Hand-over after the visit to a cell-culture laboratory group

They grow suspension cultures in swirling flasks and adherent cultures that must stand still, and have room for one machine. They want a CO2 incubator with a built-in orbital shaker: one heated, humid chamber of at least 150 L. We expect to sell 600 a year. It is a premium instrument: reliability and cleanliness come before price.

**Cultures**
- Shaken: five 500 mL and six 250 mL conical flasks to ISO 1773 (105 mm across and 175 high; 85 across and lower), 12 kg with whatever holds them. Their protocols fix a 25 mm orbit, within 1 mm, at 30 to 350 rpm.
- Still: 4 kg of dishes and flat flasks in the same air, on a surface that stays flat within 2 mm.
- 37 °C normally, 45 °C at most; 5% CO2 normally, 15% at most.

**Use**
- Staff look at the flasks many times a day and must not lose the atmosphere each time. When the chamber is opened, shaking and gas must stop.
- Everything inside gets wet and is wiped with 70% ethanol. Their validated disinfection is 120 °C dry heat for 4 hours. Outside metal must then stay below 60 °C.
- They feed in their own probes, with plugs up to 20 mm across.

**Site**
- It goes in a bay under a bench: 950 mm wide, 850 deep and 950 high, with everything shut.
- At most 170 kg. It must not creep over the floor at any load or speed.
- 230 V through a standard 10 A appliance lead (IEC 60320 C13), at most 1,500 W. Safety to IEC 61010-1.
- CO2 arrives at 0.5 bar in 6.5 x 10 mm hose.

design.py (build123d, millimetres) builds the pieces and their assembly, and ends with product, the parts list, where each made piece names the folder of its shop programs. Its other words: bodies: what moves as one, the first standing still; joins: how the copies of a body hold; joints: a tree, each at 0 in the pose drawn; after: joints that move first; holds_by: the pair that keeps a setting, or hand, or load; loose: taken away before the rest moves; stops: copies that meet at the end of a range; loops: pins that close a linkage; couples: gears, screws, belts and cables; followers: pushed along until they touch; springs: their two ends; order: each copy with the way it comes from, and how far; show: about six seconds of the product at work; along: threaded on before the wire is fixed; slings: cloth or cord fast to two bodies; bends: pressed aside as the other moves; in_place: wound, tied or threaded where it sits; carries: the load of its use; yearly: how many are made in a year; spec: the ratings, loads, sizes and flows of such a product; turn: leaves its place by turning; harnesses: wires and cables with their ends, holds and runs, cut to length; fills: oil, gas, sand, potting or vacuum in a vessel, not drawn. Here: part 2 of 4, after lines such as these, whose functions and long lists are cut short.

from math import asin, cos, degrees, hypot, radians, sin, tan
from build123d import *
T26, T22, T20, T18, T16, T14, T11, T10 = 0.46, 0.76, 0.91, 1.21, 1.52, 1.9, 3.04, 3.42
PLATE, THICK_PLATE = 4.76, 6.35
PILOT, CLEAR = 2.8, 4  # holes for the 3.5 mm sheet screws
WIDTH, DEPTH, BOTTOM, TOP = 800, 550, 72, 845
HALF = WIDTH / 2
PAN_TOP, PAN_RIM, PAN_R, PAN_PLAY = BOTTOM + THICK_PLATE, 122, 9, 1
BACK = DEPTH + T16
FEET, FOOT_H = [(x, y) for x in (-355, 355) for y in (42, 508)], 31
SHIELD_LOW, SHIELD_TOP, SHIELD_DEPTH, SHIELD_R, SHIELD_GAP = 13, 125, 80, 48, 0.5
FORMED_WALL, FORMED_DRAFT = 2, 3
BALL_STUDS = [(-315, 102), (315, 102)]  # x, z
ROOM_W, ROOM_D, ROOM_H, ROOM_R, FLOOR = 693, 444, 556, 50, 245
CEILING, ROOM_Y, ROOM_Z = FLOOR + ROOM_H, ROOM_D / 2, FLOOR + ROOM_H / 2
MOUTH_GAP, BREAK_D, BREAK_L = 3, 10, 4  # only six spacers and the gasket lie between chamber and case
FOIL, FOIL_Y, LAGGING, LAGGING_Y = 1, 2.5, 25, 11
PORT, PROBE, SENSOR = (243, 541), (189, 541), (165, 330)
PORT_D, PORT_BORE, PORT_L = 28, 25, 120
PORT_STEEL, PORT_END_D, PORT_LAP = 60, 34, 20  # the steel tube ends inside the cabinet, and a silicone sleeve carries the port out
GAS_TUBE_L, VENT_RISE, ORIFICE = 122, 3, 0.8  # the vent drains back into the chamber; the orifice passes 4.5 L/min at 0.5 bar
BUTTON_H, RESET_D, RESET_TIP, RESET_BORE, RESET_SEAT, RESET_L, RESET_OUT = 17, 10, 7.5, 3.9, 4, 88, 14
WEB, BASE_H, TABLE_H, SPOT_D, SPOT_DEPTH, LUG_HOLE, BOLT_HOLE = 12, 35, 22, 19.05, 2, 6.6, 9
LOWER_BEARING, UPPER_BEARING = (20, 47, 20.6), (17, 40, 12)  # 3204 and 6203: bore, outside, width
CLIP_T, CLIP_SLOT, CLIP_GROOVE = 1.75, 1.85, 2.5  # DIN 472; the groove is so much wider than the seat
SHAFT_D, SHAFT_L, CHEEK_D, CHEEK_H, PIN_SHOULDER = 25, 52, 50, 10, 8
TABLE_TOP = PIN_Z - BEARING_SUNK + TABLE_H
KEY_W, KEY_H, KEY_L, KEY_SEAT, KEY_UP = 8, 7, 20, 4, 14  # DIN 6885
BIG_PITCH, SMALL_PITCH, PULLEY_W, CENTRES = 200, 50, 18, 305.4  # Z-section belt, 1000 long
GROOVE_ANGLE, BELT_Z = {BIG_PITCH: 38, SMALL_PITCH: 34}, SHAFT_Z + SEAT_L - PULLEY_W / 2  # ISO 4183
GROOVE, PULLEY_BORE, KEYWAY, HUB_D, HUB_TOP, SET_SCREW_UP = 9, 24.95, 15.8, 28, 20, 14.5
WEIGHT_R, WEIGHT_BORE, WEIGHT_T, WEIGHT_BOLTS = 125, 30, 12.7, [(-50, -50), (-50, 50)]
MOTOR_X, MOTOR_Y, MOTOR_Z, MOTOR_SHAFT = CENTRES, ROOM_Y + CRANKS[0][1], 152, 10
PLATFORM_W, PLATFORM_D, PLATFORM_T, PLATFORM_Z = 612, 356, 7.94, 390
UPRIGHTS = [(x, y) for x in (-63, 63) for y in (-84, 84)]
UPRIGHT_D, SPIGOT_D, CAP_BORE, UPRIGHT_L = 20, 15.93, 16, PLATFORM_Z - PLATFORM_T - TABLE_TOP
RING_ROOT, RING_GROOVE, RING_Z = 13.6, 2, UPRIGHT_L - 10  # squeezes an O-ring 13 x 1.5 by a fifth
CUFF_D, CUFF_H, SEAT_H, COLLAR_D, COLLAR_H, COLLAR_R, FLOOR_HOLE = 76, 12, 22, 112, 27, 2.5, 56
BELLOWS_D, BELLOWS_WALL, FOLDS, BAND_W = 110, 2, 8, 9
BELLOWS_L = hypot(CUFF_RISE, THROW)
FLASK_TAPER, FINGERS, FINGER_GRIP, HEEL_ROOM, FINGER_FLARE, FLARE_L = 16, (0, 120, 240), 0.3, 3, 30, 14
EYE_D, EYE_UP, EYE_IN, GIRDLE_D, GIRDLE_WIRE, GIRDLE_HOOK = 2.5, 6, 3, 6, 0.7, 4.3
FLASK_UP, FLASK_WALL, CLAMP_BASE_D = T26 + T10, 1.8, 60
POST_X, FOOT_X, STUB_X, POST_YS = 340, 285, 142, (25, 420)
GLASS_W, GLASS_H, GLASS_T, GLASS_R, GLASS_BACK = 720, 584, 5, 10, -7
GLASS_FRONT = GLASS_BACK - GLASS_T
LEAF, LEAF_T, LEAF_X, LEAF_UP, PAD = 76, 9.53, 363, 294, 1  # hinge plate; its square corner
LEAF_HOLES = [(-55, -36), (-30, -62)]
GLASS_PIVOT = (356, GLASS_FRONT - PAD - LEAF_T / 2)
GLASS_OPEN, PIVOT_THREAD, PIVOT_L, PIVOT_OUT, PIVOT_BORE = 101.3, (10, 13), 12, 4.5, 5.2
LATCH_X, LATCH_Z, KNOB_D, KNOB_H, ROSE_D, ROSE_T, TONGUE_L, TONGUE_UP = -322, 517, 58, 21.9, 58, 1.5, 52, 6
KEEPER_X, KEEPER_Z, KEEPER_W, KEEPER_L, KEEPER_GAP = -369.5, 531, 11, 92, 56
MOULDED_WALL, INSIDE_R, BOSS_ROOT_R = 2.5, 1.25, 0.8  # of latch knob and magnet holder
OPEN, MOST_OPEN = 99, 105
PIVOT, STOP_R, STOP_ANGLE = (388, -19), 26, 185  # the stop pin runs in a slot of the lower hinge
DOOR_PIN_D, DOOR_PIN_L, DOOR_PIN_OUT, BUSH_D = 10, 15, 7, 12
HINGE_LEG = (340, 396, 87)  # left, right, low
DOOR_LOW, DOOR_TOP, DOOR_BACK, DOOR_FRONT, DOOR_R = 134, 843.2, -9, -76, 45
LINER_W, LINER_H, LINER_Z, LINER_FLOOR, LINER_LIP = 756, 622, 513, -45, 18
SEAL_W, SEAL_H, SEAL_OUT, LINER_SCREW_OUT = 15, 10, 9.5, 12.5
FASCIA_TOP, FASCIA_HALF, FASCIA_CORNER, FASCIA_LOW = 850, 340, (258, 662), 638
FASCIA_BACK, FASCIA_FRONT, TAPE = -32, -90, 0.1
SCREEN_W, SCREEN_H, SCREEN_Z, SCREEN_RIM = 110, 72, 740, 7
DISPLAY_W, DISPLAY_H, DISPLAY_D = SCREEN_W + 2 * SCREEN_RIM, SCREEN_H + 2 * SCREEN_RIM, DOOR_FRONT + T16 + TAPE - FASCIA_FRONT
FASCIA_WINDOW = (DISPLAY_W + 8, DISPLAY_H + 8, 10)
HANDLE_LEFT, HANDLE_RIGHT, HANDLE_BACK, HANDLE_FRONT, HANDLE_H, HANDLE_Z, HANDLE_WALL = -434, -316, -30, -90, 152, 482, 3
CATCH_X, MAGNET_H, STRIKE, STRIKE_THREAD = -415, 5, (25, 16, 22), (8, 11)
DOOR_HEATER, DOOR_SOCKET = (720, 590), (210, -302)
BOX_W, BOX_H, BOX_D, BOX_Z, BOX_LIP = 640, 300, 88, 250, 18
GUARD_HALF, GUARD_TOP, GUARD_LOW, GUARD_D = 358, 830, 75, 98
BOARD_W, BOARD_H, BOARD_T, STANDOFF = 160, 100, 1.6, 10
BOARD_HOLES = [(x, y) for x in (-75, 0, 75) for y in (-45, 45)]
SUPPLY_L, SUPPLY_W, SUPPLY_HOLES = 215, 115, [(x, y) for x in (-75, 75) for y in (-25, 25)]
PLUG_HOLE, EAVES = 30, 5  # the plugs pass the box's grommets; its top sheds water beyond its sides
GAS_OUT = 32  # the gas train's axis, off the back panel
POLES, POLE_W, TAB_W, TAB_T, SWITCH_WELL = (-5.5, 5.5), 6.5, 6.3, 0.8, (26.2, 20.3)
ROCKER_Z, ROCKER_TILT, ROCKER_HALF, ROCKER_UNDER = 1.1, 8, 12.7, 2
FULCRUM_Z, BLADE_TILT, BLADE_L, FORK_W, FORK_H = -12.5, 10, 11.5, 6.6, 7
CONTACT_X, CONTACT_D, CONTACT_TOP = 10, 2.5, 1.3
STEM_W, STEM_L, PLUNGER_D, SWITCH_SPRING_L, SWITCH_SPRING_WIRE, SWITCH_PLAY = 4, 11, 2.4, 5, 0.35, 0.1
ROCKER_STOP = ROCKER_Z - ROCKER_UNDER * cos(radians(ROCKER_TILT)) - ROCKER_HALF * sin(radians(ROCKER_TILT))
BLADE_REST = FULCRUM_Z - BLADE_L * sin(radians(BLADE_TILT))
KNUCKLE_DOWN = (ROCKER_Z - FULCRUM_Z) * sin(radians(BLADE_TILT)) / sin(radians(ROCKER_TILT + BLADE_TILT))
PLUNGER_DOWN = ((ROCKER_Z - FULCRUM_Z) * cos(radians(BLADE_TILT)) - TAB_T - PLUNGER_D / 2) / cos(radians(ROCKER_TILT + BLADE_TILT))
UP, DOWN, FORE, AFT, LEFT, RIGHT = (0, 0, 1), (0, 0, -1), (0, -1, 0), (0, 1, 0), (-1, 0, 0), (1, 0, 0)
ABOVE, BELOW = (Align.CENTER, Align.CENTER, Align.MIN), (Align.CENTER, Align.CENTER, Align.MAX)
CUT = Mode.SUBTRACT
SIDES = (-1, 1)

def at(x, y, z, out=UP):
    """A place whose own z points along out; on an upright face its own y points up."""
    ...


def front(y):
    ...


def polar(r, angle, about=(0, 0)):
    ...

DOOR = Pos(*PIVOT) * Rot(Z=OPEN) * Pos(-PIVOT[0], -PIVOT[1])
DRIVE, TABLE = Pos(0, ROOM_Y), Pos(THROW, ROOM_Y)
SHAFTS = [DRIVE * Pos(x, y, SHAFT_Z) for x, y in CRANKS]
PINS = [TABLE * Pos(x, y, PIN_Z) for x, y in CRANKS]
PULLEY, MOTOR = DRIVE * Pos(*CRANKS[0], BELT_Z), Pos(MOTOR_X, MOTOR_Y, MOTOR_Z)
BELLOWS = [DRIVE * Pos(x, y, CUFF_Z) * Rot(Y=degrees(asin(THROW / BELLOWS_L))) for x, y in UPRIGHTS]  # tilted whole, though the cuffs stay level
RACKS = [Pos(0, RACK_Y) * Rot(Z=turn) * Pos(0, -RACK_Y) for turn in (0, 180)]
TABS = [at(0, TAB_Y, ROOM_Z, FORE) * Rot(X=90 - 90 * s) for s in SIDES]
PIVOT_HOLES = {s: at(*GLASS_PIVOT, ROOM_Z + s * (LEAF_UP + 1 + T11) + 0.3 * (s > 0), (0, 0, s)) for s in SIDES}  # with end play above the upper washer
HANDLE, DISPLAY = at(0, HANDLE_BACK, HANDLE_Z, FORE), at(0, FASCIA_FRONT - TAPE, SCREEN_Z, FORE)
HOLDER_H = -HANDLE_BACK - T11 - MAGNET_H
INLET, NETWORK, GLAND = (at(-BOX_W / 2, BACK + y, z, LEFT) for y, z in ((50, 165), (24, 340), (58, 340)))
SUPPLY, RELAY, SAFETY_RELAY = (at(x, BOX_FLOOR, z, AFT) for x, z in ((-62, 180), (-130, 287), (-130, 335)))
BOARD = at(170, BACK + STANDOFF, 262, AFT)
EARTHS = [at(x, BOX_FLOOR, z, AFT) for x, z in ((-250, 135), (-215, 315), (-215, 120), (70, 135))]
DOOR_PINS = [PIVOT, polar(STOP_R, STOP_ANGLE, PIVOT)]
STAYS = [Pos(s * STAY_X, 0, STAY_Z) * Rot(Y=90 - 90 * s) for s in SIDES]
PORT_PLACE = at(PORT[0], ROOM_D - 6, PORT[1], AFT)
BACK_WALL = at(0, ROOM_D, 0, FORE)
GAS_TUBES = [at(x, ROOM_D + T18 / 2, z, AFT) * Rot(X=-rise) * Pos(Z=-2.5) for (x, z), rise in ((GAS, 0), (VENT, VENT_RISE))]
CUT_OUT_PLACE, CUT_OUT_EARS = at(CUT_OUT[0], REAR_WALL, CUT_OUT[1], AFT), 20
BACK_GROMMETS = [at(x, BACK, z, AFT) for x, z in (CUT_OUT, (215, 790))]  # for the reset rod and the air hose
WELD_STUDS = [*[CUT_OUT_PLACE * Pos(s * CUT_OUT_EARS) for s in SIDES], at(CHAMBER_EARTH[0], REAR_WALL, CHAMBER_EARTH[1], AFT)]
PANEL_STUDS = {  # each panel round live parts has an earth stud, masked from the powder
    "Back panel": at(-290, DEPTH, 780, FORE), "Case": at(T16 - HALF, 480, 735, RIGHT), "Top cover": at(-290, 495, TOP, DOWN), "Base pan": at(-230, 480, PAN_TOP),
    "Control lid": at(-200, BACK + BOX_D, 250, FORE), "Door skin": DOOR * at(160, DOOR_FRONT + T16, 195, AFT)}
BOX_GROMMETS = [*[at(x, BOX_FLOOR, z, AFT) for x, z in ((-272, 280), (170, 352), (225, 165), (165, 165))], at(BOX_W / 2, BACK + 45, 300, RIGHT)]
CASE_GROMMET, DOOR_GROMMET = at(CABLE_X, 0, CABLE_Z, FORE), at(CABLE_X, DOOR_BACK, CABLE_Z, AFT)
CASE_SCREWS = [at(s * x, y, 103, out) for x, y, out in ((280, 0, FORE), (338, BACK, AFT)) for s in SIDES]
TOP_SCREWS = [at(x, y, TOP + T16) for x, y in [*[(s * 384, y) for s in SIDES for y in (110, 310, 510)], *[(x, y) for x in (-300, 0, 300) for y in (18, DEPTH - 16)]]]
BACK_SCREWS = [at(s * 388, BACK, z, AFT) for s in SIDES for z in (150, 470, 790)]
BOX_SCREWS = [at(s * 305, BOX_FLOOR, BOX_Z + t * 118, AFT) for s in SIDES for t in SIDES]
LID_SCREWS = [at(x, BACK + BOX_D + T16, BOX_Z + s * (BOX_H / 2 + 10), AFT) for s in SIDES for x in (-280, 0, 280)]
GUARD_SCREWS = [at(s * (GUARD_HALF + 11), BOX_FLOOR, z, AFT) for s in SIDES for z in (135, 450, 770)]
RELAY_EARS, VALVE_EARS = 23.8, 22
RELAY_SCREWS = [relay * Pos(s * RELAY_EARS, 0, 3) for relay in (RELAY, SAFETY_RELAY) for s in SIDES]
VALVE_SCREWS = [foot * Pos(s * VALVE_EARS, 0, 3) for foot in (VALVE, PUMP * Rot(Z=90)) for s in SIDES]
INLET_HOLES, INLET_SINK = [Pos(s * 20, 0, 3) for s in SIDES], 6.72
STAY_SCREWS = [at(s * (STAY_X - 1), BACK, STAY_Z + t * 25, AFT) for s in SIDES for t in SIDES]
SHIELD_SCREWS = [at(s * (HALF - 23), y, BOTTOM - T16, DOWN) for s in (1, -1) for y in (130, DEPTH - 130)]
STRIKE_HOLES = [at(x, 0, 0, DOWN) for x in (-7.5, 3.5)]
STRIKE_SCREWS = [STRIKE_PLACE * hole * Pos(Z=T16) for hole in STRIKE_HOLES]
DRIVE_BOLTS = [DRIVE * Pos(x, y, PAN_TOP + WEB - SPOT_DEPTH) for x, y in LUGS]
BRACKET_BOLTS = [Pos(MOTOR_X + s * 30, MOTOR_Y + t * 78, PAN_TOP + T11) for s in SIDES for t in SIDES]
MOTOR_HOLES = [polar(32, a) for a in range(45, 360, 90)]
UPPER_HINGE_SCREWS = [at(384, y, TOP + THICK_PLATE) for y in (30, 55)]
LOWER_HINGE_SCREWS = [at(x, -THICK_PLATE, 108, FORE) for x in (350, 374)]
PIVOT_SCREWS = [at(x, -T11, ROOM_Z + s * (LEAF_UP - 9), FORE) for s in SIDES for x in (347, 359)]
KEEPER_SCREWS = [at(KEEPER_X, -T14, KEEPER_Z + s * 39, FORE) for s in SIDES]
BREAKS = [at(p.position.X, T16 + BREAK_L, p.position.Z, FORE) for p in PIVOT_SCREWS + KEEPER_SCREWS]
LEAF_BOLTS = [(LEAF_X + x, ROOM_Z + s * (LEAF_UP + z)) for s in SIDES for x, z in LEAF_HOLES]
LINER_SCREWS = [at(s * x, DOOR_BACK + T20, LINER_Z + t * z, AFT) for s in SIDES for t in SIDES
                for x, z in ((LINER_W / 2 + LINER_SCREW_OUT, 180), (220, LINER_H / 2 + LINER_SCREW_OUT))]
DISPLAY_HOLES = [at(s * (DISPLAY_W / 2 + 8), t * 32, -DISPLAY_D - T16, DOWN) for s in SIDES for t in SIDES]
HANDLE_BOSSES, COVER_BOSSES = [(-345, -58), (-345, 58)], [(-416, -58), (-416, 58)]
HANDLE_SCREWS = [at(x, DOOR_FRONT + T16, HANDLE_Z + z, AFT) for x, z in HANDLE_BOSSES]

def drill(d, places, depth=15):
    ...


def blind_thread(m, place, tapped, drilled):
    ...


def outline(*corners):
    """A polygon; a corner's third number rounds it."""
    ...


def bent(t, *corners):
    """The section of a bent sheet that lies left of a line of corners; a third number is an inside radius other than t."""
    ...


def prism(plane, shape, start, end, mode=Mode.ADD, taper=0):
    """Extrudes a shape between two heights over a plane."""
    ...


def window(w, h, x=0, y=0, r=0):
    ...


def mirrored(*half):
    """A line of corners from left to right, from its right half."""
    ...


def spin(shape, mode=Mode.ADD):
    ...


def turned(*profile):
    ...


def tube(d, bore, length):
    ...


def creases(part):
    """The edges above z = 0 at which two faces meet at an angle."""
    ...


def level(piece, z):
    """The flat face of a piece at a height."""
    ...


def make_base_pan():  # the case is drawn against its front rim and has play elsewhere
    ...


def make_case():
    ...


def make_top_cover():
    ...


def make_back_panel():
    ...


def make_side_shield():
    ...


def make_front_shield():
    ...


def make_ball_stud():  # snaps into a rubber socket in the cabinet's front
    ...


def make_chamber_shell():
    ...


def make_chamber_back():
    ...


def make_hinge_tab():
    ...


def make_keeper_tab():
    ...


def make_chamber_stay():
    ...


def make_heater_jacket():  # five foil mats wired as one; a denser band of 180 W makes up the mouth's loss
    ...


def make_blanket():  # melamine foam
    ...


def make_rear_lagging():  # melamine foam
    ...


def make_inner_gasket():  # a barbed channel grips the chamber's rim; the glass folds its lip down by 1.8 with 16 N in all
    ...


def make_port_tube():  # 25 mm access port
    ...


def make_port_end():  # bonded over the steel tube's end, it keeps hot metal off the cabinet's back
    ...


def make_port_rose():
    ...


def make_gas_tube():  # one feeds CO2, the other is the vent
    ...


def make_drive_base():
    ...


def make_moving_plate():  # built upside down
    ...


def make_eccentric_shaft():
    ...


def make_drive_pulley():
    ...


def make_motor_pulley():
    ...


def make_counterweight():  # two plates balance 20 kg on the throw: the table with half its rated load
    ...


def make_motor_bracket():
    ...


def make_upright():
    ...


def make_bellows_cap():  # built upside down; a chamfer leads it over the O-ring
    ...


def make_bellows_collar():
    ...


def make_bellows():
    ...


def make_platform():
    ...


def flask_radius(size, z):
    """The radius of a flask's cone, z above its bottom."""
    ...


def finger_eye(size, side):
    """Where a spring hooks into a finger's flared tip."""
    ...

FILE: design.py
def leaf(t):
    prism(Plane.XY, outline((0, 0, 3), (-LEAF, 0, 26), (-LEAF, -LEAF, 48), (0, -LEAF, 26)), -t / 2, t / 2)
    drill(4.5, [Pos(x, y, t / 2) for x, y in LEAF_HOLES])


def make_hinge_plate():
    with BuildPart() as plate:
        leaf(LEAF_T)
        blind_thread(5, at(GLASS_PIVOT[0] - LEAF_X, 0, 0, AFT), *PIVOT_THREAD)
    return plate.part


def make_hinge_pad():
    with BuildPart() as pad:
        leaf(PAD)
    return pad.part


def pivot_bracket(s):
    z = PIVOT_HOLES[s].position.Z
    with BuildPart() as bracket:
        prism(Plane.YZ, bent(T11, *[(0, z - s * 19), (0, z), (-25, z)][::s]), 341, 365)
        drill(4.5, PIVOT_SCREWS)
        drill(PIVOT_BORE, [PIVOT_HOLES[s]])
    return bracket.part


def make_lower_pivot_bracket():
    return pivot_bracket(-1)


def make_upper_pivot_bracket():
    return pivot_bracket(1)


def make_keeper():
    y = GLASS_FRONT - TONGUE_UP
    with BuildPart() as keeper:
        hat = mirrored((KEEPER_GAP / 2, y), (KEEPER_GAP / 2, 0), (KEEPER_L / 2, 0))
        prism(Plane.YZ, bent(T14, *[(y, KEEPER_Z + z) for z, y in hat]), KEEPER_X - KEEPER_W / 2, KEEPER_X + KEEPER_W / 2)
        drill(4.5, KEEPER_SCREWS)
    return keeper.part


def make_latch_rose():  # the knob's rim rubs on it, and its two lugs end the quarter turn
    with BuildPart() as rose:
        spin(outline((2.6, -4.5), (5.3, -4.5), (5.5, 0), (ROSE_D / 2, 0), (ROSE_D / 2, ROSE_T), (2.6, ROSE_T)))
        for lug in (window(8, 3, 19, -2.5), window(3, 8, -2.5, 19)):
            prism(Plane.XY, lug, ROSE_T, ROSE_T + 3)
    return rose.part


def make_latch_knob():
    wall, deck, tip = MOULDED_WALL, 11.5, 12
    with BuildPart() as knob:
        with BuildSketch(Plane.XY.offset(ROSE_T)):
            add(outline((0, -28), (TONGUE_L, -9, tip - 0.5), (TONGUE_L, 9, tip - 0.5), (0, 28)))
        extrude(amount=TONGUE_UP - ROSE_T, taper=1)
        chamfer(knob.edges().group_by(Axis.Z)[-1], 2)  # leads the tongue under the keeper
        for inset, mode in ((0, Mode.ADD), (wall, CUT)):
            spin(outline((0, ROSE_T), (KNOB_D / 2 - inset, ROSE_T), (KNOB_D / 2 - inset - 0.3, deck - inset, 3.5 - inset), (0, deck - inset)), mode)
            prism(Plane.XY, window(46 - 2 * inset, 21 - 2 * inset, r=6 - inset), deck - wall, KNOB_H - inset, mode, taper=2)
        spin(outline((0, ROSE_T + 1.4), (5.3, ROSE_T + 1.4), (5.5, KNOB_H - 1), (0, KNOB_H - 1)))
        fillet(level(knob, KNOB_H - wall).outer_wire().edges() + level(knob, deck).inner_wires().edges(), INSIDE_R)
        fillet(level(knob, KNOB_H - wall).inner_wires().edges(), BOSS_ROOT_R)
        fillet(level(knob, KNOB_H).edges(), wall)
        with BuildSketch(Plane.XY.offset(deck - wall)):
            add(window(2.2, 15, 0, 20))
        extrude(amount=deck - wall - ROSE_T - 0.5, dir=DOWN, taper=1)  # stop rib
        spin(outline((0, 0), (3.3, 0), (3.1, KNOB_H), (0, KNOB_H)), CUT)
    return knob.part


# ---- Outer door

def door_plan(inset):
    x, y = HALF - inset, DOOR_FRONT + inset
    return outline(*mirrored((x, y, DOOR_R - inset), (x, DOOR_BACK - inset)))


def make_door_skin():
    with BuildPart() as skin:
        prism(Plane.XY, bent(T16, *mirrored((HALF, DOOR_FRONT, DOOR_R - T16), (HALF, DOOR_BACK))), DOOR_LOW, DOOR_TOP)
        drill(5.3, HANDLE_SCREWS)
        prism(Plane(DISPLAY), window(DISPLAY_W + 2, DISPLAY_H + 2, r=1), -DISPLAY_D, 0, CUT)  # the display comes out backward
        drill(PILOT, [DISPLAY * hole for hole in DISPLAY_HOLES])
    return skin.part


def make_door_frame():
    with BuildPart() as frame:
        prism(front(DOOR_BACK), window(WIDTH - 2 * T16, DOOR_TOP - DOOR_LOW, 0, (DOOR_TOP + DOOR_LOW) / 2), 0, T16)
        prism(front(DOOR_BACK), window(LINER_W + 2, LINER_H + 2, 0, LINER_Z, 1), 0, T16, CUT)
        drill(2.3, LINER_SCREWS)
        drill(20, [DOOR_GROMMET])
    return frame.part


def door_cap(pins):
    with BuildPart() as cap:
        prism(Plane.XY, door_plan(T16), 0, PLATE)
        drill(DOOR_PIN_D, [Pos(*pin, PLATE) for pin in pins])
    return cap.part


def make_lower_door_cap():
    return door_cap(DOOR_PINS)


def make_upper_door_cap():
    return door_cap([PIVOT])


def make_door_pin():  # two pivots and the stop, welded into the caps from inside
    return tube(DOOR_PIN_D, 0, DOOR_PIN_L)


def make_door_liner():  # its corner slits are filled with silicone, which is not drawn
    with BuildPart() as liner:
        for plane, half, long in ((Plane.XY.offset(LINER_Z), LINER_W / 2, LINER_H / 2), (Plane((0, 0, LINER_Z), UP, LEFT), LINER_H / 2, LINER_W / 2)):
            hat = mirrored((half, LINER_FLOOR), (half, DOOR_BACK), (half + LINER_LIP, DOOR_BACK))
            prism(plane, bent(T20, *hat), 2 * T20 - long, long - 2 * T20)
        drill(3.4, LINER_SCREWS)
    return liner.part


def make_door_lagging():  # melamine foam
    with BuildPart() as slab:
        prism(front(LINER_FLOOR - FOIL), window(*DOOR_HEATER, 0, LINER_Z, 10), 0, 20)
    return slab.part


# A glued foot, a flap that lifts off the liner's screws, and a lip that the cabinet folds down by 1.9 with 8 N in all
SEAL_SECTION = [(-SEAL_W / 2, 4.2), (-SEAL_W / 2, 0), (-1, 0), (-1, 1.2), (-5.7, 1.2), (-5.7, 3), (6.2, 3), (6.2, 0.2), (SEAL_W / 2, 0.2),
                (SEAL_W / 2, 4.8), (-3, SEAL_H), (-3.4, SEAL_H - 0.7), (5.3, 4.6), (5.3, 4.2)]


def seal_strip(length):
    """A mitred length of the door seal along x; the door's edge lies toward +y."""
    with BuildPart() as strip:
        prism(Plane.YZ, outline(*SEAL_SECTION), -length, length)
        prism(Plane.XY, outline(*mirrored((length / 2 - SEAL_W, -SEAL_W), (length / 2 + SEAL_W, SEAL_W))), 0, SEAL_H, Mode.INTERSECT)
    return strip.part


def make_long_seal():
    return seal_strip(LINER_W + 2 * SEAL_OUT)


def make_short_seal():
    return seal_strip(LINER_H + 2 * SEAL_OUT)


def fascia_face(inset=0):
    x, z = FASCIA_CORNER
    with BuildSketch() as face:
        with BuildLine():
            Polyline((x, z), (FASCIA_HALF, FASCIA_TOP), (-FASCIA_HALF, FASCIA_TOP), (-x, z))
            ThreePointArc((-x, z), (0, FASCIA_LOW), (x, z))
        make_face()
        if inset:
            offset(amount=-inset)
        fillet(face.vertices(), 6 if inset else 12)
    return face.sketch


def fascia_form():
    with BuildPart() as form:
        prism(Plane.XY, fascia_face(), 0, FASCIA_BACK - FASCIA_FRONT, taper=FORMED_DRAFT)
        fillet(form.edges().group_by(Axis.Z)[-1], 8)
    return form.part


def make_fascia():
    with BuildPart() as fascia:
        add(fascia_form())
        offset(amount=-FORMED_WALL, openings=fascia.faces().sort_by(Axis.Z)[0])
        prism(Plane.XY, window(WIDTH, 2 * DOOR_TOP), 0, FASCIA_BACK - DOOR_FRONT, CUT)  # only a lip reaches over the door
        prism(Plane.XY, window(*FASCIA_WINDOW[:2], 0, SCREEN_Z, FASCIA_WINDOW[2]), 0, 100, CUT)
    return fascia.part


def make_fascia_plate():
    with BuildPart() as plate:
        prism(Plane.XY, fascia_face(14), 0, T22)
        prism(Plane.XY, window(SCREEN_W, SCREEN_H, 0, SCREEN_Z, 2), 0, T22, CUT)
    return plate.part


def handle_form(inset=0):
    with BuildPart() as form:
        prism(Plane.XY, window(HANDLE_RIGHT - HANDLE_LEFT - 2 * inset, HANDLE_H - 2 * inset, (HANDLE_RIGHT + HANDLE_LEFT) / 2), 0, HANDLE_BACK - HANDLE_FRONT - inset, taper=1.5)
        fillet(form.edges().group_by(Axis.Z)[-1].sort_by(Axis.X)[0], 45 - inset)
        fillet(creases(form.part), 8 - inset)
    return form.part


def handle_seat():
    """The room that the handle leaves for the door's corner; its side leans 4 degrees, since the mould parts along it."""
    seat = HANDLE_BACK - DOOR_FRONT
    with BuildPart() as corner:
        prism(Plane.XZ, outline((-HALF - 2, -10), (0, -10), (0, seat), (2 - HALF, seat, DOOR_R - 1)), -HANDLE_H, HANDLE_H)
    return corner.part


def make_handle():
    height, seat = HANDLE_BACK - HANDLE_FRONT, HANDLE_BACK - DOOR_FRONT
    with BuildPart() as hollow:
        add(handle_form(HANDLE_WALL))
        for bosses, low in ((HANDLE_BOSSES, seat), (COVER_BOSSES, 0)):
            with Locations(*[(x, y, low) for x, y in bosses]):
                draft = (height - low) / 100
                add(turned((1.9, 0), (4.8, 0), (4.8 + draft, height - low), (1.9 - draft, height - low)), mode=CUT)
        for (x, y), s in zip(HANDLE_BOSSES, SIDES):
            prism(Plane.XY, window(1.6, 14, x, y + s * 11), seat + 1, height, CUT, taper=-1)  # rib to the wall
    with BuildPart() as handle:
        add(handle_form())
        add(hollow.part, mode=CUT)
        add(handle_seat(), mode=CUT)
    return handle.part


def make_handle_cover():
    with BuildPart() as cover:
        prism(Plane.XY, window(-HALF - 1 - HANDLE_LEFT, HANDLE_H, (HANDLE_LEFT - HALF - 1) / 2, r=8), 0, T11)
        drill(5.3, [Pos(x, y, T11) for x, y in COVER_BOSSES])
        drill(3, [Pos(CATCH_X, 0, T11)])
    return cover.part


def make_magnet_holder():
    wall, deck = MOULDED_WALL, 10
    with BuildPart() as holder:
        for inset, r, mode in ((0, 2, Mode.ADD), (wall, INSIDE_R, CUT)):
            prism(Plane.XY, window(26 - 2 * inset, 76 - 2 * inset, r=12.5 - inset), 0, deck - inset, mode, taper=4)
            spin(outline((0, 0), (11.5 - inset, 0), (10.5 - inset, HOLDER_H - inset, r), (0, HOLDER_H - inset)), mode)
        spin(outline((0, 0), (3.8, 0), (4.1, HOLDER_H - 1), (0, HOLDER_H - 1)))  # the screw clamps through this boss
        fillet(level(holder, deck - wall).outer_wire().edges() + level(holder, deck).inner_wires().edges(), INSIDE_R)
        fillet(level(holder, HOLDER_H - wall).inner_wires().edges(), BOSS_ROOT_R)
        spin(outline((0, 0), (2.1, 0), (1.8, HOLDER_H), (0, HOLDER_H)), CUT)
    return holder.part


def make_strike():  # the door's magnet holds on it
    with BuildPart() as strike:
        Box(*STRIKE, align=ABOVE)
        for hole in STRIKE_HOLES:
            blind_thread(4, hole, *STRIKE_THREAD)
    return strike.part


def make_upper_hinge():
    with BuildPart() as hinge:
        prism(Plane.XY, outline((358, -48, 24), (409, -48, 10), (HALF - 1, 66, 4), (369, 66, 4)), TOP, TOP + THICK_PLATE)
        drill(5.5, UPPER_HINGE_SCREWS)
        drill(BUSH_D, [Pos(*PIVOT, TOP + THICK_PLATE)])
    return hinge.part


def make_lower_hinge():
    z, (left, right), nose = DOOR_LOW - 1, HINGE_LEG[:2], (410, -57)
    with BuildPart() as hinge:
        with BuildSketch(Plane.XY.offset(z)):
            add(outline((left, 0), (left, nose[1], 40), (*nose, 14), (nose[0], -28, 10), (right, 0)))
            with BuildLine(mode=Mode.PRIVATE):
                swing = CenterArc(PIVOT, STOP_R, STOP_ANGLE - 2, MOST_OPEN + 1.1)
            SlotArc(swing, DOOR_PIN_D + 0.8, mode=CUT)
        extrude(amount=THICK_PLATE, dir=DOWN)
        drill(BUSH_D, [Pos(*PIVOT, z)])
    return hinge.part


def make_hinge_leg():  # welded under the lower hinge, behind the front shield
    (left, right, low), high = HINGE_LEG, DOOR_LOW - 1 - THICK_PLATE
    with BuildPart() as leg:
        prism(Plane.XZ, outline((left, low, 4), (right, low, 4), (right, high), (left, high)), 0, THICK_PLATE)
        drill(6.6, LOWER_HINGE_SCREWS)
    return leg.part


# ---- Control box

def make_control_box():
    x, z, edge = BOX_W / 2, BOX_H / 2, 2 * T16
    with BuildPart() as box:
        prism(Plane.XY.offset(BOX_Z), bent(T16, *mirrored((x, BACK), (x, BACK + BOX_D))), edge - z, z - edge)
        hat = mirrored((z, BACK), (z, BACK + BOX_D - T16), (z + BOX_LIP, BACK + BOX_D - T16))
        prism(Plane((0, 0, BOX_Z), UP, LEFT), bent(T16, *hat), edge - x, x - edge)
        prism(Plane.XY.offset(BOX_Z + z), window(BOX_W + 2 * EAVES, BOX_D - 2 * edge, 0, BACK + BOX_D / 2), -T16, 0)
        drill(CLEAR, BOX_SCREWS)
        drill(PILOT, RELAY_SCREWS + LID_SCREWS)
        drill(4.5, [SUPPLY * Pos(*p) for p in SUPPLY_HOLES])
        drill(3.4, [INLET * hole for hole in INLET_HOLES])
        drill(4.2, [BOARD * Pos(*p) for p in BOARD_HOLES])
        drill(PLUG_HOLE, BOX_GROMMETS)
        drill(20.4, [GLAND])
        prism(Plane(INLET), window(27.5, 32, r=1), -T16, 0, CUT)  # IEC 60320 C14
        prism(Plane(NETWORK), window(16.4, 14.4), -T16, 0, CUT)  # RJ45
    return box.part


def make_control_lid():
    with BuildPart() as lid:
        with BuildSketch(front(BACK + BOX_D + T16)):
            add(window(BOX_W, BOX_H + 2 * BOX_LIP, 0, BOX_Z, 3))
            with Locations((0, BOX_Z - 105), (0, BOX_Z + 105)):
                with GridLocations(10, 1, 24, 1):
                    SlotOverall(50, 4, rotation=90, mode=CUT)
        extrude(amount=T16)
        drill(CLEAR, LID_SCREWS)
    return lid.part


def make_rear_guard():  # keeps the wall off the gas line and the control box
    edge = 2 * T16
    with BuildPart() as guard:
        prism(front(BACK + GUARD_D), bent(T16, *mirrored((GUARD_HALF, GUARD_TOP), (GUARD_HALF, GUARD_LOW))[::-1]), 0, GUARD_D - edge)
        for s in SIDES:
            flange = [(s * (GUARD_HALF - T16), BACK + 10), (s * (GUARD_HALF - T16), BACK), (s * (GUARD_HALF + 20), BACK)][::s]
            prism(Plane.XY, bent(T16, *flange), GUARD_LOW, GUARD_TOP - 10)
        prism(Plane.YZ, window(70, 270, BACK + 47, BOX_Z, 4), -GUARD_HALF, T16 - GUARD_HALF, CUT)  # way to the sockets
        drill(CLEAR, GUARD_SCREWS)
    return guard.part


def make_control_board():
    with BuildPart() as board:
        Box(BOARD_W, BOARD_H, BOARD_T, align=ABOVE)
        drill(3.2, [Pos(x, y, BOARD_T) for x, y in BOARD_HOLES])
    return board.part


def make_gas_hose():
    return tube(10, 6.5, 45)


# ---- Bought parts

def screw(d, length, head, key, tip=0.4):
    """A shank under a head's profile, with a hexagon socket, or a cross recess if there is no key."""
    top = head[-1][1]
    with BuildPart() as piece:
        spin(outline((0, -length), (d / 2 - min(tip, d / 2 - 0.35), -length), (d / 2, tip - length), *head, (0, top)))
        with BuildSketch(Plane.XY.offset(top)):
            if key:
                RegularPolygon(key / 2, 6, major_radius=False)
            else:
                Rectangle(d, d / 5)
                Rectangle(d / 5, d)
        extrude(amount=-0.35 * d, mode=CUT)
    return piece.part


def button_screw(d, length):
    r, key = {3: (2.85, 2), 4: (3.8, 2.5), 5: (4.75, 3), 6: (5.25, 4), 8: (7, 5)}[d]
    return screw(d, length, [(d / 2, 0), (r, 0), (0.9 * r, 0.22 * d), (0.4 * d, 0.55 * d)], key)


def cap_screw(d, length):
    r, key = {6: (5, 5), 8: (6.5, 6)}[d]
    return screw(d, length, [(d / 2, 0), (r, 0), (r, d)], key)


def sunk_screw(d, length, head, key):
    return screw(d, length, [(d / 2, (d - head) / 2), (head / 2, 0)], key)


def tapping_screw(d, length):
    return screw(d, length, [(d / 2, 0), (0.95 * d, 0), (0.95 * d, 0.48 * d), (0.64 * d, 0.83 * d)], 0, 0.8 * d)


def nut(d, flats, height):
    with BuildPart() as piece:
        with BuildSketch():
            RegularPolygon(flats / 2, 6, major_radius=False)
            if d:
                Circle(d / 2, mode=CUT)
        extrude(amount=height)
    return piece.part


def dome_nut(d, flats):
    with BuildPart() as piece:
        add(nut(0, flats, 0.8 * d))
        spin(outline((0, 0), (flats / 2 - 0.2, 0), (flats / 2 - 0.2, 2 * d, flats / 2 - 0.4), (0, 2 * d)))
        drill(d, [at(0, 0, 0, DOWN)], 1.2 * d)
    return piece.part


def circlip(seat, width, lug):
    r = (seat + CLIP_GROOVE) / 2
    with BuildPart() as ring:
        with BuildSketch():
            Circle(r)
            with Locations((0, -0.2 * width)):
                Circle(r - 0.8 * width, mode=CUT)
            eyes = [polar(r - lug / 2 - 0.1, 270 + s * 19) for s in SIDES]
            with Locations(*eyes):
                Circle(lug / 2)
                Circle(1.25, mode=CUT)
            Rectangle(7, r, align=(Align.CENTER, Align.MAX), mode=CUT)
        extrude(amount=CLIP_T)
    return ring.part


def grommet(hole, bore):  # its inner lip is drawn as a small barb
    r, lip = hole / 2, hole / 2 + 2
    return turned((bore / 2, 2), (bore / 2, -T16 - 2), (r - 0.5, -T16 - 2), (r + 1, -T16), (r, -T16), (r, 0), (lip, 0), (lip, 2, 0.8))


def make_foot():
    with BuildPart() as foot:
        spin(outline((0, -17), (4.64, -17), (4.64, -7), (6, -7), (6, 78.95), (4.95, 80), (0, 80)))
        with Locations((0, 0, -17)):
            Sphere(8)
        with Locations((0, 0, -7)):
            add(nut(0, 17, 7))
    return foot.part


def make_foot_pad():
    with BuildPart() as pad:
        with Locations((0, 0, -FOOT_H)):
            add(turned((0, 0), (29, 0), (29, 3), (30, 3), (30, 7.4, 1.76), (13.6, 14.64), (11.52, 17.84), (0, 17.84)))
        with Locations((0, 0, -17)):
            Sphere(8.1, mode=CUT)
    return pad.part


def make_key():
    with BuildPart() as key:
        with BuildSketch(Plane.YZ):
            SlotOverall(KEY_L, KEY_W, rotation=90)
        extrude(amount=KEY_H)
    return key.part


def make_belt():  # it opens by hand at any link, and is changed through the back panel's window; the links are not drawn
    big, small = BIG_PITCH / 2, SMALL_PITCH / 2
    angle = 90 - degrees(asin((big - small) / CENTRES))
    a, b, c, d = polar(big, angle), polar(small, angle, (CENTRES, 0)), polar(small, -angle, (CENTRES, 0)), polar(big, -angle)
    inner = 5 - 6 * tan(radians(GROOVE_ANGLE[BIG_PITCH] / 2))
    with BuildPart() as belt:
        with BuildLine() as pitch_line:
            Line(a, b)
            ThreePointArc(b, (CENTRES + small, 0), c)
            Line(c, d)
            ThreePointArc(d, (-big, 0), a)
        with BuildSketch(Plane((*a, 0), x_dir=(*polar(1, angle), 0), z_dir=(*polar(1, angle - 90), 0))):
            add(outline((2.5, -5), (2.5, 5), (-3.5, inner), (-3.5, -inner)))
        sweep(path=pitch_line.wire())
    return belt.part


def make_motor():
    with BuildPart() as motor:
        spin(outline((5.05, -2), (12.5, -2), (12.5, 0), (40, 0), (40, 56, 3), (0, 56), (0, 20), (5.05, 20)))
        drill(5, [at(x, y, 0, DOWN) for x, y in MOTOR_HOLES], 10)
    return motor.part


def make_motor_shaft():
    with BuildPart() as shaft:
        spin(outline((0, -36), (MOTOR_SHAFT / 2 - 0.01, -36), (MOTOR_SHAFT / 2 - 0.01, 20), (0, 20)))
        prism(Plane.XY, window(2, 10, MOTOR_SHAFT / 2), -36, -5, CUT)
    return shaft.part


def band_clamp(d, width, lock):
    """Drawn tight, 0.4 into the rubber of diameter d."""
    r = d / 2 - 0.4
    with BuildPart() as band:
        spin(window(0.6, width, r + 0.3))
        prism(Plane.XY, window(*lock, 0, r + 0.2 + lock[1] / 2), -width / 2, width / 2)
    return band.part


def foam_plug(size):  # drawn as squeezed by the neck
    r, h = size["neck"] - 1.6, size["h"]
    return turned((0, h - 25), (r, h - 25), (r, h), (r + 2, h + 3), (r + 2.5, h + 16, 2), (0, h + 16))


def girdle(size):
    """One of three tension springs, hooked from finger to finger and bowed round the flask; it pulls with 8 N."""
    first, last = finger_eye(size, 1).position, (Rot(Z=FINGERS[1]) * finger_eye(size, -1)).position
    bow = Edge.make_three_point_arc(first, (*polar(flask_radius(size, first.Z - FLASK_UP) + GIRDLE_D / 2, FINGERS[1] / 2), first.Z), last)
    coil, r = bow.trim(GIRDLE_HOOK / bow.length, 1 - GIRDLE_HOOK / bow.length), GIRDLE_D / 2 - GIRDLE_WIRE
    with BuildPart() as spring:
        with BuildSketch(Plane(coil @ 0, z_dir=coil % 0)):
            Circle(GIRDLE_D / 2)
            Circle(r, mode=CUT)
        sweep(path=coil)
        with Locations(Plane(coil @ 0, coil % 0, UP), Plane(coil @ 1, -(coil % 1), DOWN)):
            with Locations((-1, 0)):
                Torus(r + 0.25, GIRDLE_WIRE / 2)
    return spring.part


def neck_place(size):
    return at(size[1] + 8, 0, size[2] / 2 + 1, RIGHT)


def culture_flask(size):
    w, length, h, neck = size
    with BuildPart() as ware:
        for inset, mode in ((0, Mode.ADD), (1.5, CUT)):
            half = [(inset, w / 2 - inset, 5 - inset), (0.72 * length, w / 2 - inset, 10), (length - inset, neck / 2 + 4 - inset)]
            prism(Plane.XY, outline(*[(x, -y, *r) for x, y, *r in half], *reversed(half)), inset, h - inset, mode)
            with Locations(neck_place(size) * Pos(Z=-10)):
                Cylinder(neck / 2 - inset, 28, align=ABOVE, mode=mode)
    return ware.part


def culture_cap(neck):
    r = neck / 2
    return turned((r, 0), (r + 2.5, 0), (r + 2.5, 20, 1.5), (r - 4, 20), (r - 4, 19), (0, 19), (0, 18), (r, 18))


def dish(d, h):
    return turned((0, 0), (d / 2, 0), (d / 2, h), (d / 2 - 1, h), (d / 2 - 1, 1), (0, 1))


def make_display():
    with BuildPart() as display:
        Box(DISPLAY_W, DISPLAY_H, DISPLAY_D, align=BELOW)
        prism(Plane.XY, window(SCREEN_W - 0.6, SCREEN_H - 0.6, r=2), 0, T22)
        prism(Plane.XY.offset(-DISPLAY_D), window(DISPLAY_W + 28, DISPLAY_H, r=3), -T16, 0)
        prism(Plane.XY.offset(-DISPLAY_D), window(14, 8, 0, 4 - DISPLAY_H / 2), -7, 0)  # socket
        drill(CLEAR, DISPLAY_HOLES)
    return display.part


def make_door_heater():
    with BuildPart() as heater:
        Box(*DOOR_HEATER, FOIL, align=ABOVE)
        prism(Plane.XY, window(14, 14, *DOOR_SOCKET), 0, 14)
    return heater.part


SWITCH_TABS = {"L": (0, POLES[0]), "N": (0, POLES[1]), "L1": (CONTACT_X, POLES[0]), "N1": (CONTACT_X, POLES[1])}

CONTACT_TABS, COIL_TABS = ({"1": (x, -7), "2": (x, 7)} for x in (10, -10))
INLET_TABS = {"L": (7, 3), "N": (-7, 3), "PE": (0, 7)}


def make_switch_housing():  # the brass terminals, which end as fulcrums and fixed contacts, are drawn as one with it
    with BuildPart() as housing:
        prism(Plane.XY, window(31, 25, r=1), 0, 2.2)
        Box(28.2, 21.7, 17, align=BELOW)
        prism(Plane.XZ, outline(*mirrored((14.05, -11), (14.8, -3.4), (14.05, -0.8))), -5, 5)  # snaps
        prism(Plane.XY, window(*SWITCH_WELL), ROCKER_STOP, 3, CUT)
        with Locations(at(0, 0, ROCKER_Z, AFT)):
            Cylinder(0.65, 21.2, mode=CUT)
        for y in POLES:
            prism(Plane.XY, window(SWITCH_WELL[0], POLE_W, 0, y), BLADE_REST, ROCKER_STOP, CUT)
            prism(Plane.XY, window(TAB_T, POLE_W, 0, y), BLADE_REST, FULCRUM_Z)
            with Locations(Pos(0, y, FULCRUM_Z) * Rot(Y=-BLADE_TILT)):
                Cylinder(TAB_T / 2, POLE_W, rotation=(90, 0, 0))
                with Locations((CONTACT_X + CONTACT_D / 2, 0, CONTACT_TOP)):
                    Box(2 * CONTACT_D, POLE_W, TAB_T, align=ABOVE)
        for x, y in SWITCH_TABS.values():
            prism(Plane.XY, window(TAB_T, TAB_W, x, y), -26, -17)
    return housing.part


def make_switch_rocker():
    with BuildPart() as rocker:
        prism(Plane.XZ, outline((0, 1.4), *mirrored((ROCKER_HALF, -ROCKER_UNDER), (12.5, 3.2))), -10, 10)
        with Locations(*[(0, y) for y in POLES]):  # a stem guides each plunger, and its knuckle forces the blade open
            Box(STEM_W, STEM_W, STEM_L, align=BELOW)
            with Locations((0, 0, -KNUCKLE_DOWN)):
                Cylinder((FORK_W - SWITCH_PLAY) / 2, STEM_W, rotation=(90, 0, 0))
        Cylinder(0.6, 21.1, rotation=(90, 0, 0))
        drill(PLUNGER_D + SWITCH_PLAY, [(0, y) for y in POLES], STEM_L)
    return rocker.part


def make_switch_plunger():  # its nose is greased
    with BuildPart() as plunger:
        with Locations((0, 0, SWITCH_SPRING_L - PLUNGER_DOWN)):
            Cylinder(PLUNGER_D / 2, PLUNGER_DOWN - SWITCH_SPRING_L, align=ABOVE)
            Sphere(PLUNGER_D / 2)
    return plunger.part


def make_contact_blade():
    heel = FORK_W / 2 + TAB_T
    with BuildPart() as blade:
        prism(Plane.XZ, outline((-heel, 0), (BLADE_L, 0), (BLADE_L, TAB_T), (heel, TAB_T), (heel, FORK_H), (-heel, FORK_H)), -TAB_W / 2, TAB_W / 2)
        prism(Plane.XY, window(FORK_W, TAB_W), TAB_T, FORK_H, CUT)
        Cylinder(TAB_T / 2, TAB_W, rotation=(90, 0, 0), mode=CUT)
        with Locations((CONTACT_X, 0)):
            Cylinder(CONTACT_D / 2, CONTACT_TOP, align=ABOVE)
    return blade.part


def make_inlet():
    with BuildPart() as inlet:
        half = [(15.5, -18, 2), (25.5, 0, 5), (15.5, 18, 2)]
        prism(Plane.XY, outline(*mirrored(*half)), 0, 3)
        with Locations(*INLET_HOLES):
            CounterSinkHole(1.7, INLET_SINK / 2, counter_sink_angle=90)
        prism(Plane.XY, window(27.1, 31.6, r=2.3), -24, 0)
        prism(Plane.XY, outline(*mirrored((12.3, -3.3), (12.3, 8.3), (7.3, 13.3))), -13.5, 3, CUT)
        prism(Plane.XY, window(24, 8, 0, -10.2), 2, 3, CUT)  # fuse drawer
        for x, y in INLET_TABS.values():
            prism(Plane.XY, window(2, 4, x, y), -14, 1.5)
            prism(Plane.XY, window(0.8, 6.3, x, y), -32, -24)
    return inlet.part


def make_network_socket():
    with BuildPart() as socket:
        Box(19, 17, 2, align=ABOVE)
        Box(16, 14, 32, align=BELOW)
        prism(Plane.XZ, outline(*mirrored((7.9, -7), (8.8, -1.9))), -3, 3)  # snaps
        prism(Plane.XY, outline(*mirrored((5.9, -4.5), (5.9, 2.4), (3, 2.4), (3, 5))), -12, 2, CUT)
    return socket.part


def make_gland():
    with BuildPart() as gland:
        spin(outline((7, -13), (10, -13), (10, 8), (12, 8), (12, 24, 4), (3, 24), (3, 14), (7, 14)))
        add(nut(14, 24, 5))
    return gland.part


def make_power_supply():
    with BuildPart() as supply:
        prism(Plane.XY, window(SUPPLY_L - 17, SUPPLY_W, -8.5), 0, 30)
        Box(SUPPLY_L, SUPPLY_W, 1.5, align=ABOVE)
        prism(Plane.XY, window(15, 87, SUPPLY_L / 2 - 9.5), 0, 20)  # terminals: L, N, PE, 0 V three times, 24 V three times
        drill(4, [at(x, y, 0, DOWN) for x, y in SUPPLY_HOLES], 5)
    return supply.part


def make_heater_relay():
    with BuildPart() as relay:
        prism(Plane.XY, window(60, 45, r=2), 0, 23)
        for s in SIDES:
            prism(Plane.XY, window(22, 10, s * 30), 3, 23, CUT)
            drill(4.5, [Pos(s * RELAY_EARS, 0, 3)])
    return relay.part


def make_safety_relay():  # in series with the solid state relay
    with BuildPart() as relay:
        prism(Plane.XY, window(34, 28, r=1), 0, 28)
        prism(Plane.XY, window(56, 14, r=4), 0, 3)
        drill(4.5, [Pos(s * RELAY_EARS, 0, 3) for s in SIDES])
        for pins, width in ((CONTACT_TABS, 6.3), (COIL_TABS, 4.8)):
            for x, y in pins.values():
                prism(Plane.XY, window(0.8, width, x, y), 28, 37)
    return relay.part


def make_cut_out():
    with BuildPart() as switch:
        Cylinder(12.5, 11, align=ABOVE)
        Cylinder(2, BUTTON_H, align=ABOVE)
        prism(Plane.XY, window(50, 12, r=4), 0.8, 1.6)
        for s in SIDES:
            prism(Plane.XY, window(0.8, 6.3, s * 9), 11, 20)
            drill(4.5, [Pos(s * CUT_OUT_EARS, 0, 2)])
    return switch.part


def make_gas_valve():
    with BuildPart() as valve:
        Box(30, 30, 46, align=ABOVE)
        prism(Plane.XY, window(56, 16, r=4), 0, 3)
        prism(Plane.XY, window(26, 34, 0, 32, 3), GAS_OUT - 13, GAS_OUT + 13)  # coil
        drill(CLEAR, [Pos(s * VALVE_EARS, 0, 3) for s in SIDES])
        drill(8, [at(0, 0, 0, DOWN)], 14)  # push-in outlet
        drill(4, [at(0, 0, 0, DOWN)], GAS_OUT - 4)
        drill(ORIFICE, [at(0, 0, 0, DOWN)], GAS_OUT)
        drill(10, [at(0, -15, GAS_OUT, FORE)], 9)
        drill(4, [at(0, -15, GAS_OUT, FORE)], 16)
    return valve.part


def make_air_pump():  # blows filtered room air through the CO2 sensor to zero it
    with BuildPart() as pump:
        prism(Plane.XY, window(60, 30, r=4), 0, 36)
        prism(Plane.XY, window(16, 56, r=4), 0, 3)
        drill(CLEAR, [Pos(0, s * VALVE_EARS, 3) for s in SIDES])
        with Locations((-15, 0, 36)):
            add(turned((0, 0), (4, 0), (4, 6), (15, 8), (15, 13), (0, 15)))  # inlet filter
    return pump.part


def make_vent_filter():  # its bowl traps what condenses; its socket is 0.2 tight on the tube
    return turned((4.4, -10), (8, -10), (8, 2), (32, 8, 3), (32, 60, 3), (5, 62), (5, 60), (30, 58), (30, 10), (3, 4), (3, 0), (3.9, 0), (3.9, -9))


def make_port_plug():  # slit from rim to middle to take a cable; the port's bore squeezes the slit shut
    with BuildPart() as plug:
        spin(outline((0, -16), (12, -16), (13, -12), (13, 0), (15, 0), (15, 8, 2), (0, 8)))
        prism(Plane.XY, window(17, 0.5, 7.5), -17, 9, CUT)
    return plug.part


def make_co2_sensor():  # its socket and air port stand above the blanket
    with BuildPart() as sensor:
        spin(outline((0, -85), (19, -85, 4), (19, 0), (10, 0), (10, 16), (0, 16)))
        prism(Plane.XY, window(12, 12, r=1), 16, 40)
    return sensor.part


def make_regulator():  # barb for 6.5 x 10 hose
    with BuildPart() as regulator:
        spin(outline((2, 7), (2, -56), (3, -56), (3.6, -50), (3.3, -50), (3.3, -42), (17, -42, 2), (17, -4, 2), (8, -4), (8, 0), (5, 0), (5, 7)))
        with Locations(at(0, 10, -23, AFT)):
            add(turned((0, 0), (11, 0), (11, 20), (14, 20), (14, 42, 3), (0, 42)))
    return regulator.part


def make_gas_filter():  # barbs for 6.5 x 10 hose
    half = [(28, 3, 2), (6, 9), (3.3, 9), (3.3, 17), (3.6, 17), (3, 23), (2, 23)]
    return turned(*[(r, -z, *rest) for r, z, *rest in reversed(half)], *half)


def make_tie_mount():
    with BuildPart() as mount:
        prism(Plane.XY, window(19, 19, r=2), 0, 1.5)
        prism(Plane.XY, window(9, 9), 1.5, 4)
        for slot in (window(9, 4), window(4, 9)):
            prism(Plane.XY, slot, 1.5, 3, CUT)
    return mount.part


def each(piece, places, offset=Pos()):
    return [place * offset * piece for place in places]


if __name__ == "__main__":
    sheet_screw, shaft_washer, shaft_screw, m20_nut = tapping_screw(3.5, 9.5), tube(24, 8.4, 2), button_screw(8, 12), nut(20, 26, 5)
    studs, glass_holes = [*WELD_STUDS, *PANEL_STUDS.values(), *EARTHS], [at(x, GLASS_BACK, z, AFT) for x, z in LEAF_BOLTS]
    small_grommet, rod_cap = grommet(12, 8), turned((0, -2), (4.5, -2, 1.5), (4.5, 10), (2.9, 10), (2.9, 0), (0, 0))
    shaft_ends = [*[p * at(0, 0, -LOWER_BEARING[2], DOWN) for p in SHAFTS], *[p * Pos(Z=UPPER_BEARING[2]) for p in PINS]]
    uprights = [TABLE * Pos(x, y, TABLE_TOP) for x, y in UPRIGHTS]
    corners = [rack * Pos(0, y) for rack in RACKS for y in POST_YS]
    seal = DOOR * at(0, DOOR_BACK + T20, LINER_Z, AFT)
    assembly = Compound(children=[
        Pos() * make_base_pan(),  # Base pan-1
        *each(nut(12, 19, 10), [Pos(x, y, PAN_TOP) for x, y in FEET]),  # Weld nut
        *each(nut(12, 18, 6), [Pos(x, y, BOTTOM - 6) for x, y in FEET]),  # Foot nut
        *each(make_foot(), [Pos(x, y, FOOT_H) for x, y in FEET]),  # Foot
        *each(make_foot_pad(), [Pos(x, y, FOOT_H) for x, y in FEET]),  # Foot pad
        Pos() * make_case(),  # Case-1
        *each(button_screw(6, 8), CASE_SCREWS),  # Case screw
        *each(turned((2.5, -0.9), (3.2, -0.9), (3.2, 0), (4.35, 0), (4.35, 2), (2.5, 2)), UPPER_HINGE_SCREWS, at(0, 0, -THICK_PLATE - T16, DOWN)),  # Clinch nut
        Pos() * make_top_cover(),  # Top cover-1
        *each(sheet_screw, TOP_SCREWS),  # Top screw
        Pos() * make_back_panel(),  # Back panel-1
        *each(sheet_screw, BACK_SCREWS + BOX_SCREWS + LID_SCREWS + GUARD_SCREWS + RELAY_SCREWS + VALVE_SCREWS + STAY_SCREWS),  # Sheet screw
        *each(sheet_screw, [DOOR * DISPLAY * hole for hole in DISPLAY_HOLES]),  # Sheet screw
        *each(small_grommet, BACK_GROMMETS),  # Back grommet
        *each(make_side_shield(), [Pos(), Pos(0, DEPTH) * Rot(Z=180)]),  # Side shield
        *each(button_screw(4, 8), SHIELD_SCREWS + STRIKE_SCREWS),  # Screw M4
        at(0, -SHIELD_GAP, 0, FORE) * make_front_shield(),  # Front shield-1
        *each(make_ball_stud(), [at(x, 0, z, FORE) for x, z in BALL_STUDS]),  # Ball stud
        *each(small_grommet, [at(x, 0, z, FORE) for x, z in BALL_STUDS]),  # Stud socket

        DRIVE * Pos(Z=PAN_TOP) * make_drive_base(),  # Drive base-1
        *each(cap_screw(6, 16), DRIVE_BOLTS),  # Drive bolt
        *each(tube(LOWER_BEARING[1], 30.2, LOWER_BEARING[2]), SHAFTS, Pos(Z=-LOWER_BEARING[2])),  # Main bearing outer
        *each(tube(30, LOWER_BEARING[0], LOWER_BEARING[2]), SHAFTS, Pos(Z=-LOWER_BEARING[2])),  # Main bearing inner
        *each(circlip(LOWER_BEARING[1], 4.4, 6.4), SHAFTS),  # Main circlip
        *each(make_eccentric_shaft(), SHAFTS),  # Eccentric shaft
        *each(tube(UPPER_BEARING[1], 24.6, UPPER_BEARING[2]), PINS),  # Pin bearing outer
        *each(tube(24.4, UPPER_BEARING[0], UPPER_BEARING[2]), PINS),  # Pin bearing inner
        *each(circlip(UPPER_BEARING[1], 3.9, 5.8), PINS, Pos(Z=-CLIP_T)),  # Pin circlip
        *each(shaft_washer, shaft_ends),  # Shaft washer
        *each(shaft_screw, shaft_ends, Pos(Z=2)),  # Shaft screw
        SHAFTS[0] * Pos(SHAFT_D / 2 - KEY_SEAT, 0, KEY_UP) * make_key(),  # Key-1
        PULLEY * make_drive_pulley(),  # Drive pulley-1
        *each(make_counterweight(), [PULLEY * Pos(Z=PULLEY_W / 2 + k * WEIGHT_T) for k in (0, 1)]),  # Counterweight
        *each(cap_screw(8, 40), [PULLEY * Pos(x, y, PULLEY_W / 2 + 2 * WEIGHT_T) for x, y in WEIGHT_BOLTS]),  # Weight bolt
        TABLE * Pos(Z=TABLE_TOP) * Rot(Y=180) * make_moving_plate(),  # Moving plate-1
        *each(make_upright(), uprights),  # Upright
        *each(cap_screw(8, 25), uprights, at(0, 0, SPOT_DEPTH - WEB, DOWN)),  # Upright bolt
        MOTOR * make_motor_bracket(),  # Motor bracket-1
        *each(tube(12, 6.4, 1.6), BRACKET_BOLTS),  # Bracket washer
        *each(cap_screw(6, 12), BRACKET_BOLTS, Pos(Z=1.6)),  # Bracket bolt
        MOTOR * make_motor(),  # Motor-1
        MOTOR * make_motor_shaft(),  # Motor shaft-1
        *each(button_screw(5, 12), [MOTOR * at(x, y, -T11, DOWN) for x, y in MOTOR_HOLES] + UPPER_HINGE_SCREWS),  # Screw M5
        Pos(MOTOR_X, MOTOR_Y, BELT_Z) * make_motor_pulley(),  # Motor pulley-1
        at(MOTOR_X + MOTOR_SHAFT / 2 + 9, MOTOR_Y, BELT_Z + SET_SCREW_UP, RIGHT) * screw(5, 10, [(2.5, 0)], 2.5),  # Set screw-1
        PULLEY * make_belt(),  # Belt-1

        Pos() * make_chamber_shell(),  # Chamber shell-1
        BACK_WALL * make_chamber_back(),  # Chamber back-1
        *each(make_hinge_tab(), TABS),  # Hinge tab
        TABS[1] * make_keeper_tab(),  # Keeper tab-1
        *each(tube(BREAK_D, 4.3, BREAK_L), BREAKS),  # Chamber spacer
        *each(make_chamber_stay(), STAYS),  # Chamber stay
        PORT_PLACE * make_port_tube(),  # Port tube-1
        PORT_PLACE * Pos(Z=PORT_STEEL) * make_port_end(),  # Port end-1
        at(PORT[0], ROOM_D, PORT[1], FORE) * make_port_rose(),  # Port rose-1
        *each(make_port_plug(), [PORT_PLACE * Rot(X=180), PORT_PLACE * Pos(Z=PORT_L)]),  # Port plug
        *each(make_gas_tube(), GAS_TUBES),  # Gas tube
        GAS_TUBES[1] * Pos(Z=GAS_TUBE_L) * make_vent_filter(),  # Vent filter-1
        Pos() * make_heater_jacket(),  # Heater jacket-1
        Pos() * make_blanket(),  # Blanket-1
        Pos() * make_rear_lagging(),  # Rear lagging-1
        at(0, 0, ROOM_Z, FORE) * make_inner_gasket(),  # Inner gasket-1
        *each(make_bellows_collar(), [DRIVE * Pos(x, y, FLOOR) for x, y in UPRIGHTS]),  # Bellows collar
        *each(Torus(7.25, 0.75), uprights, Pos(Z=RING_Z)),  # Cap ring
        *each(make_bellows_cap(), uprights, at(0, 0, UPRIGHT_L, DOWN)),  # Bellows cap
        *each(make_bellows(), BELLOWS),  # Bellows
        *each(band_clamp(CUFF_D + 2 * BELLOWS_WALL, BAND_W, (16, 6)), [p * Pos(Z=z) for z in (0, BELLOWS_L) for p in BELLOWS]),  # Band clamp

        TABLE * Pos(Z=PLATFORM_Z) * make_platform(),  # Platform-1
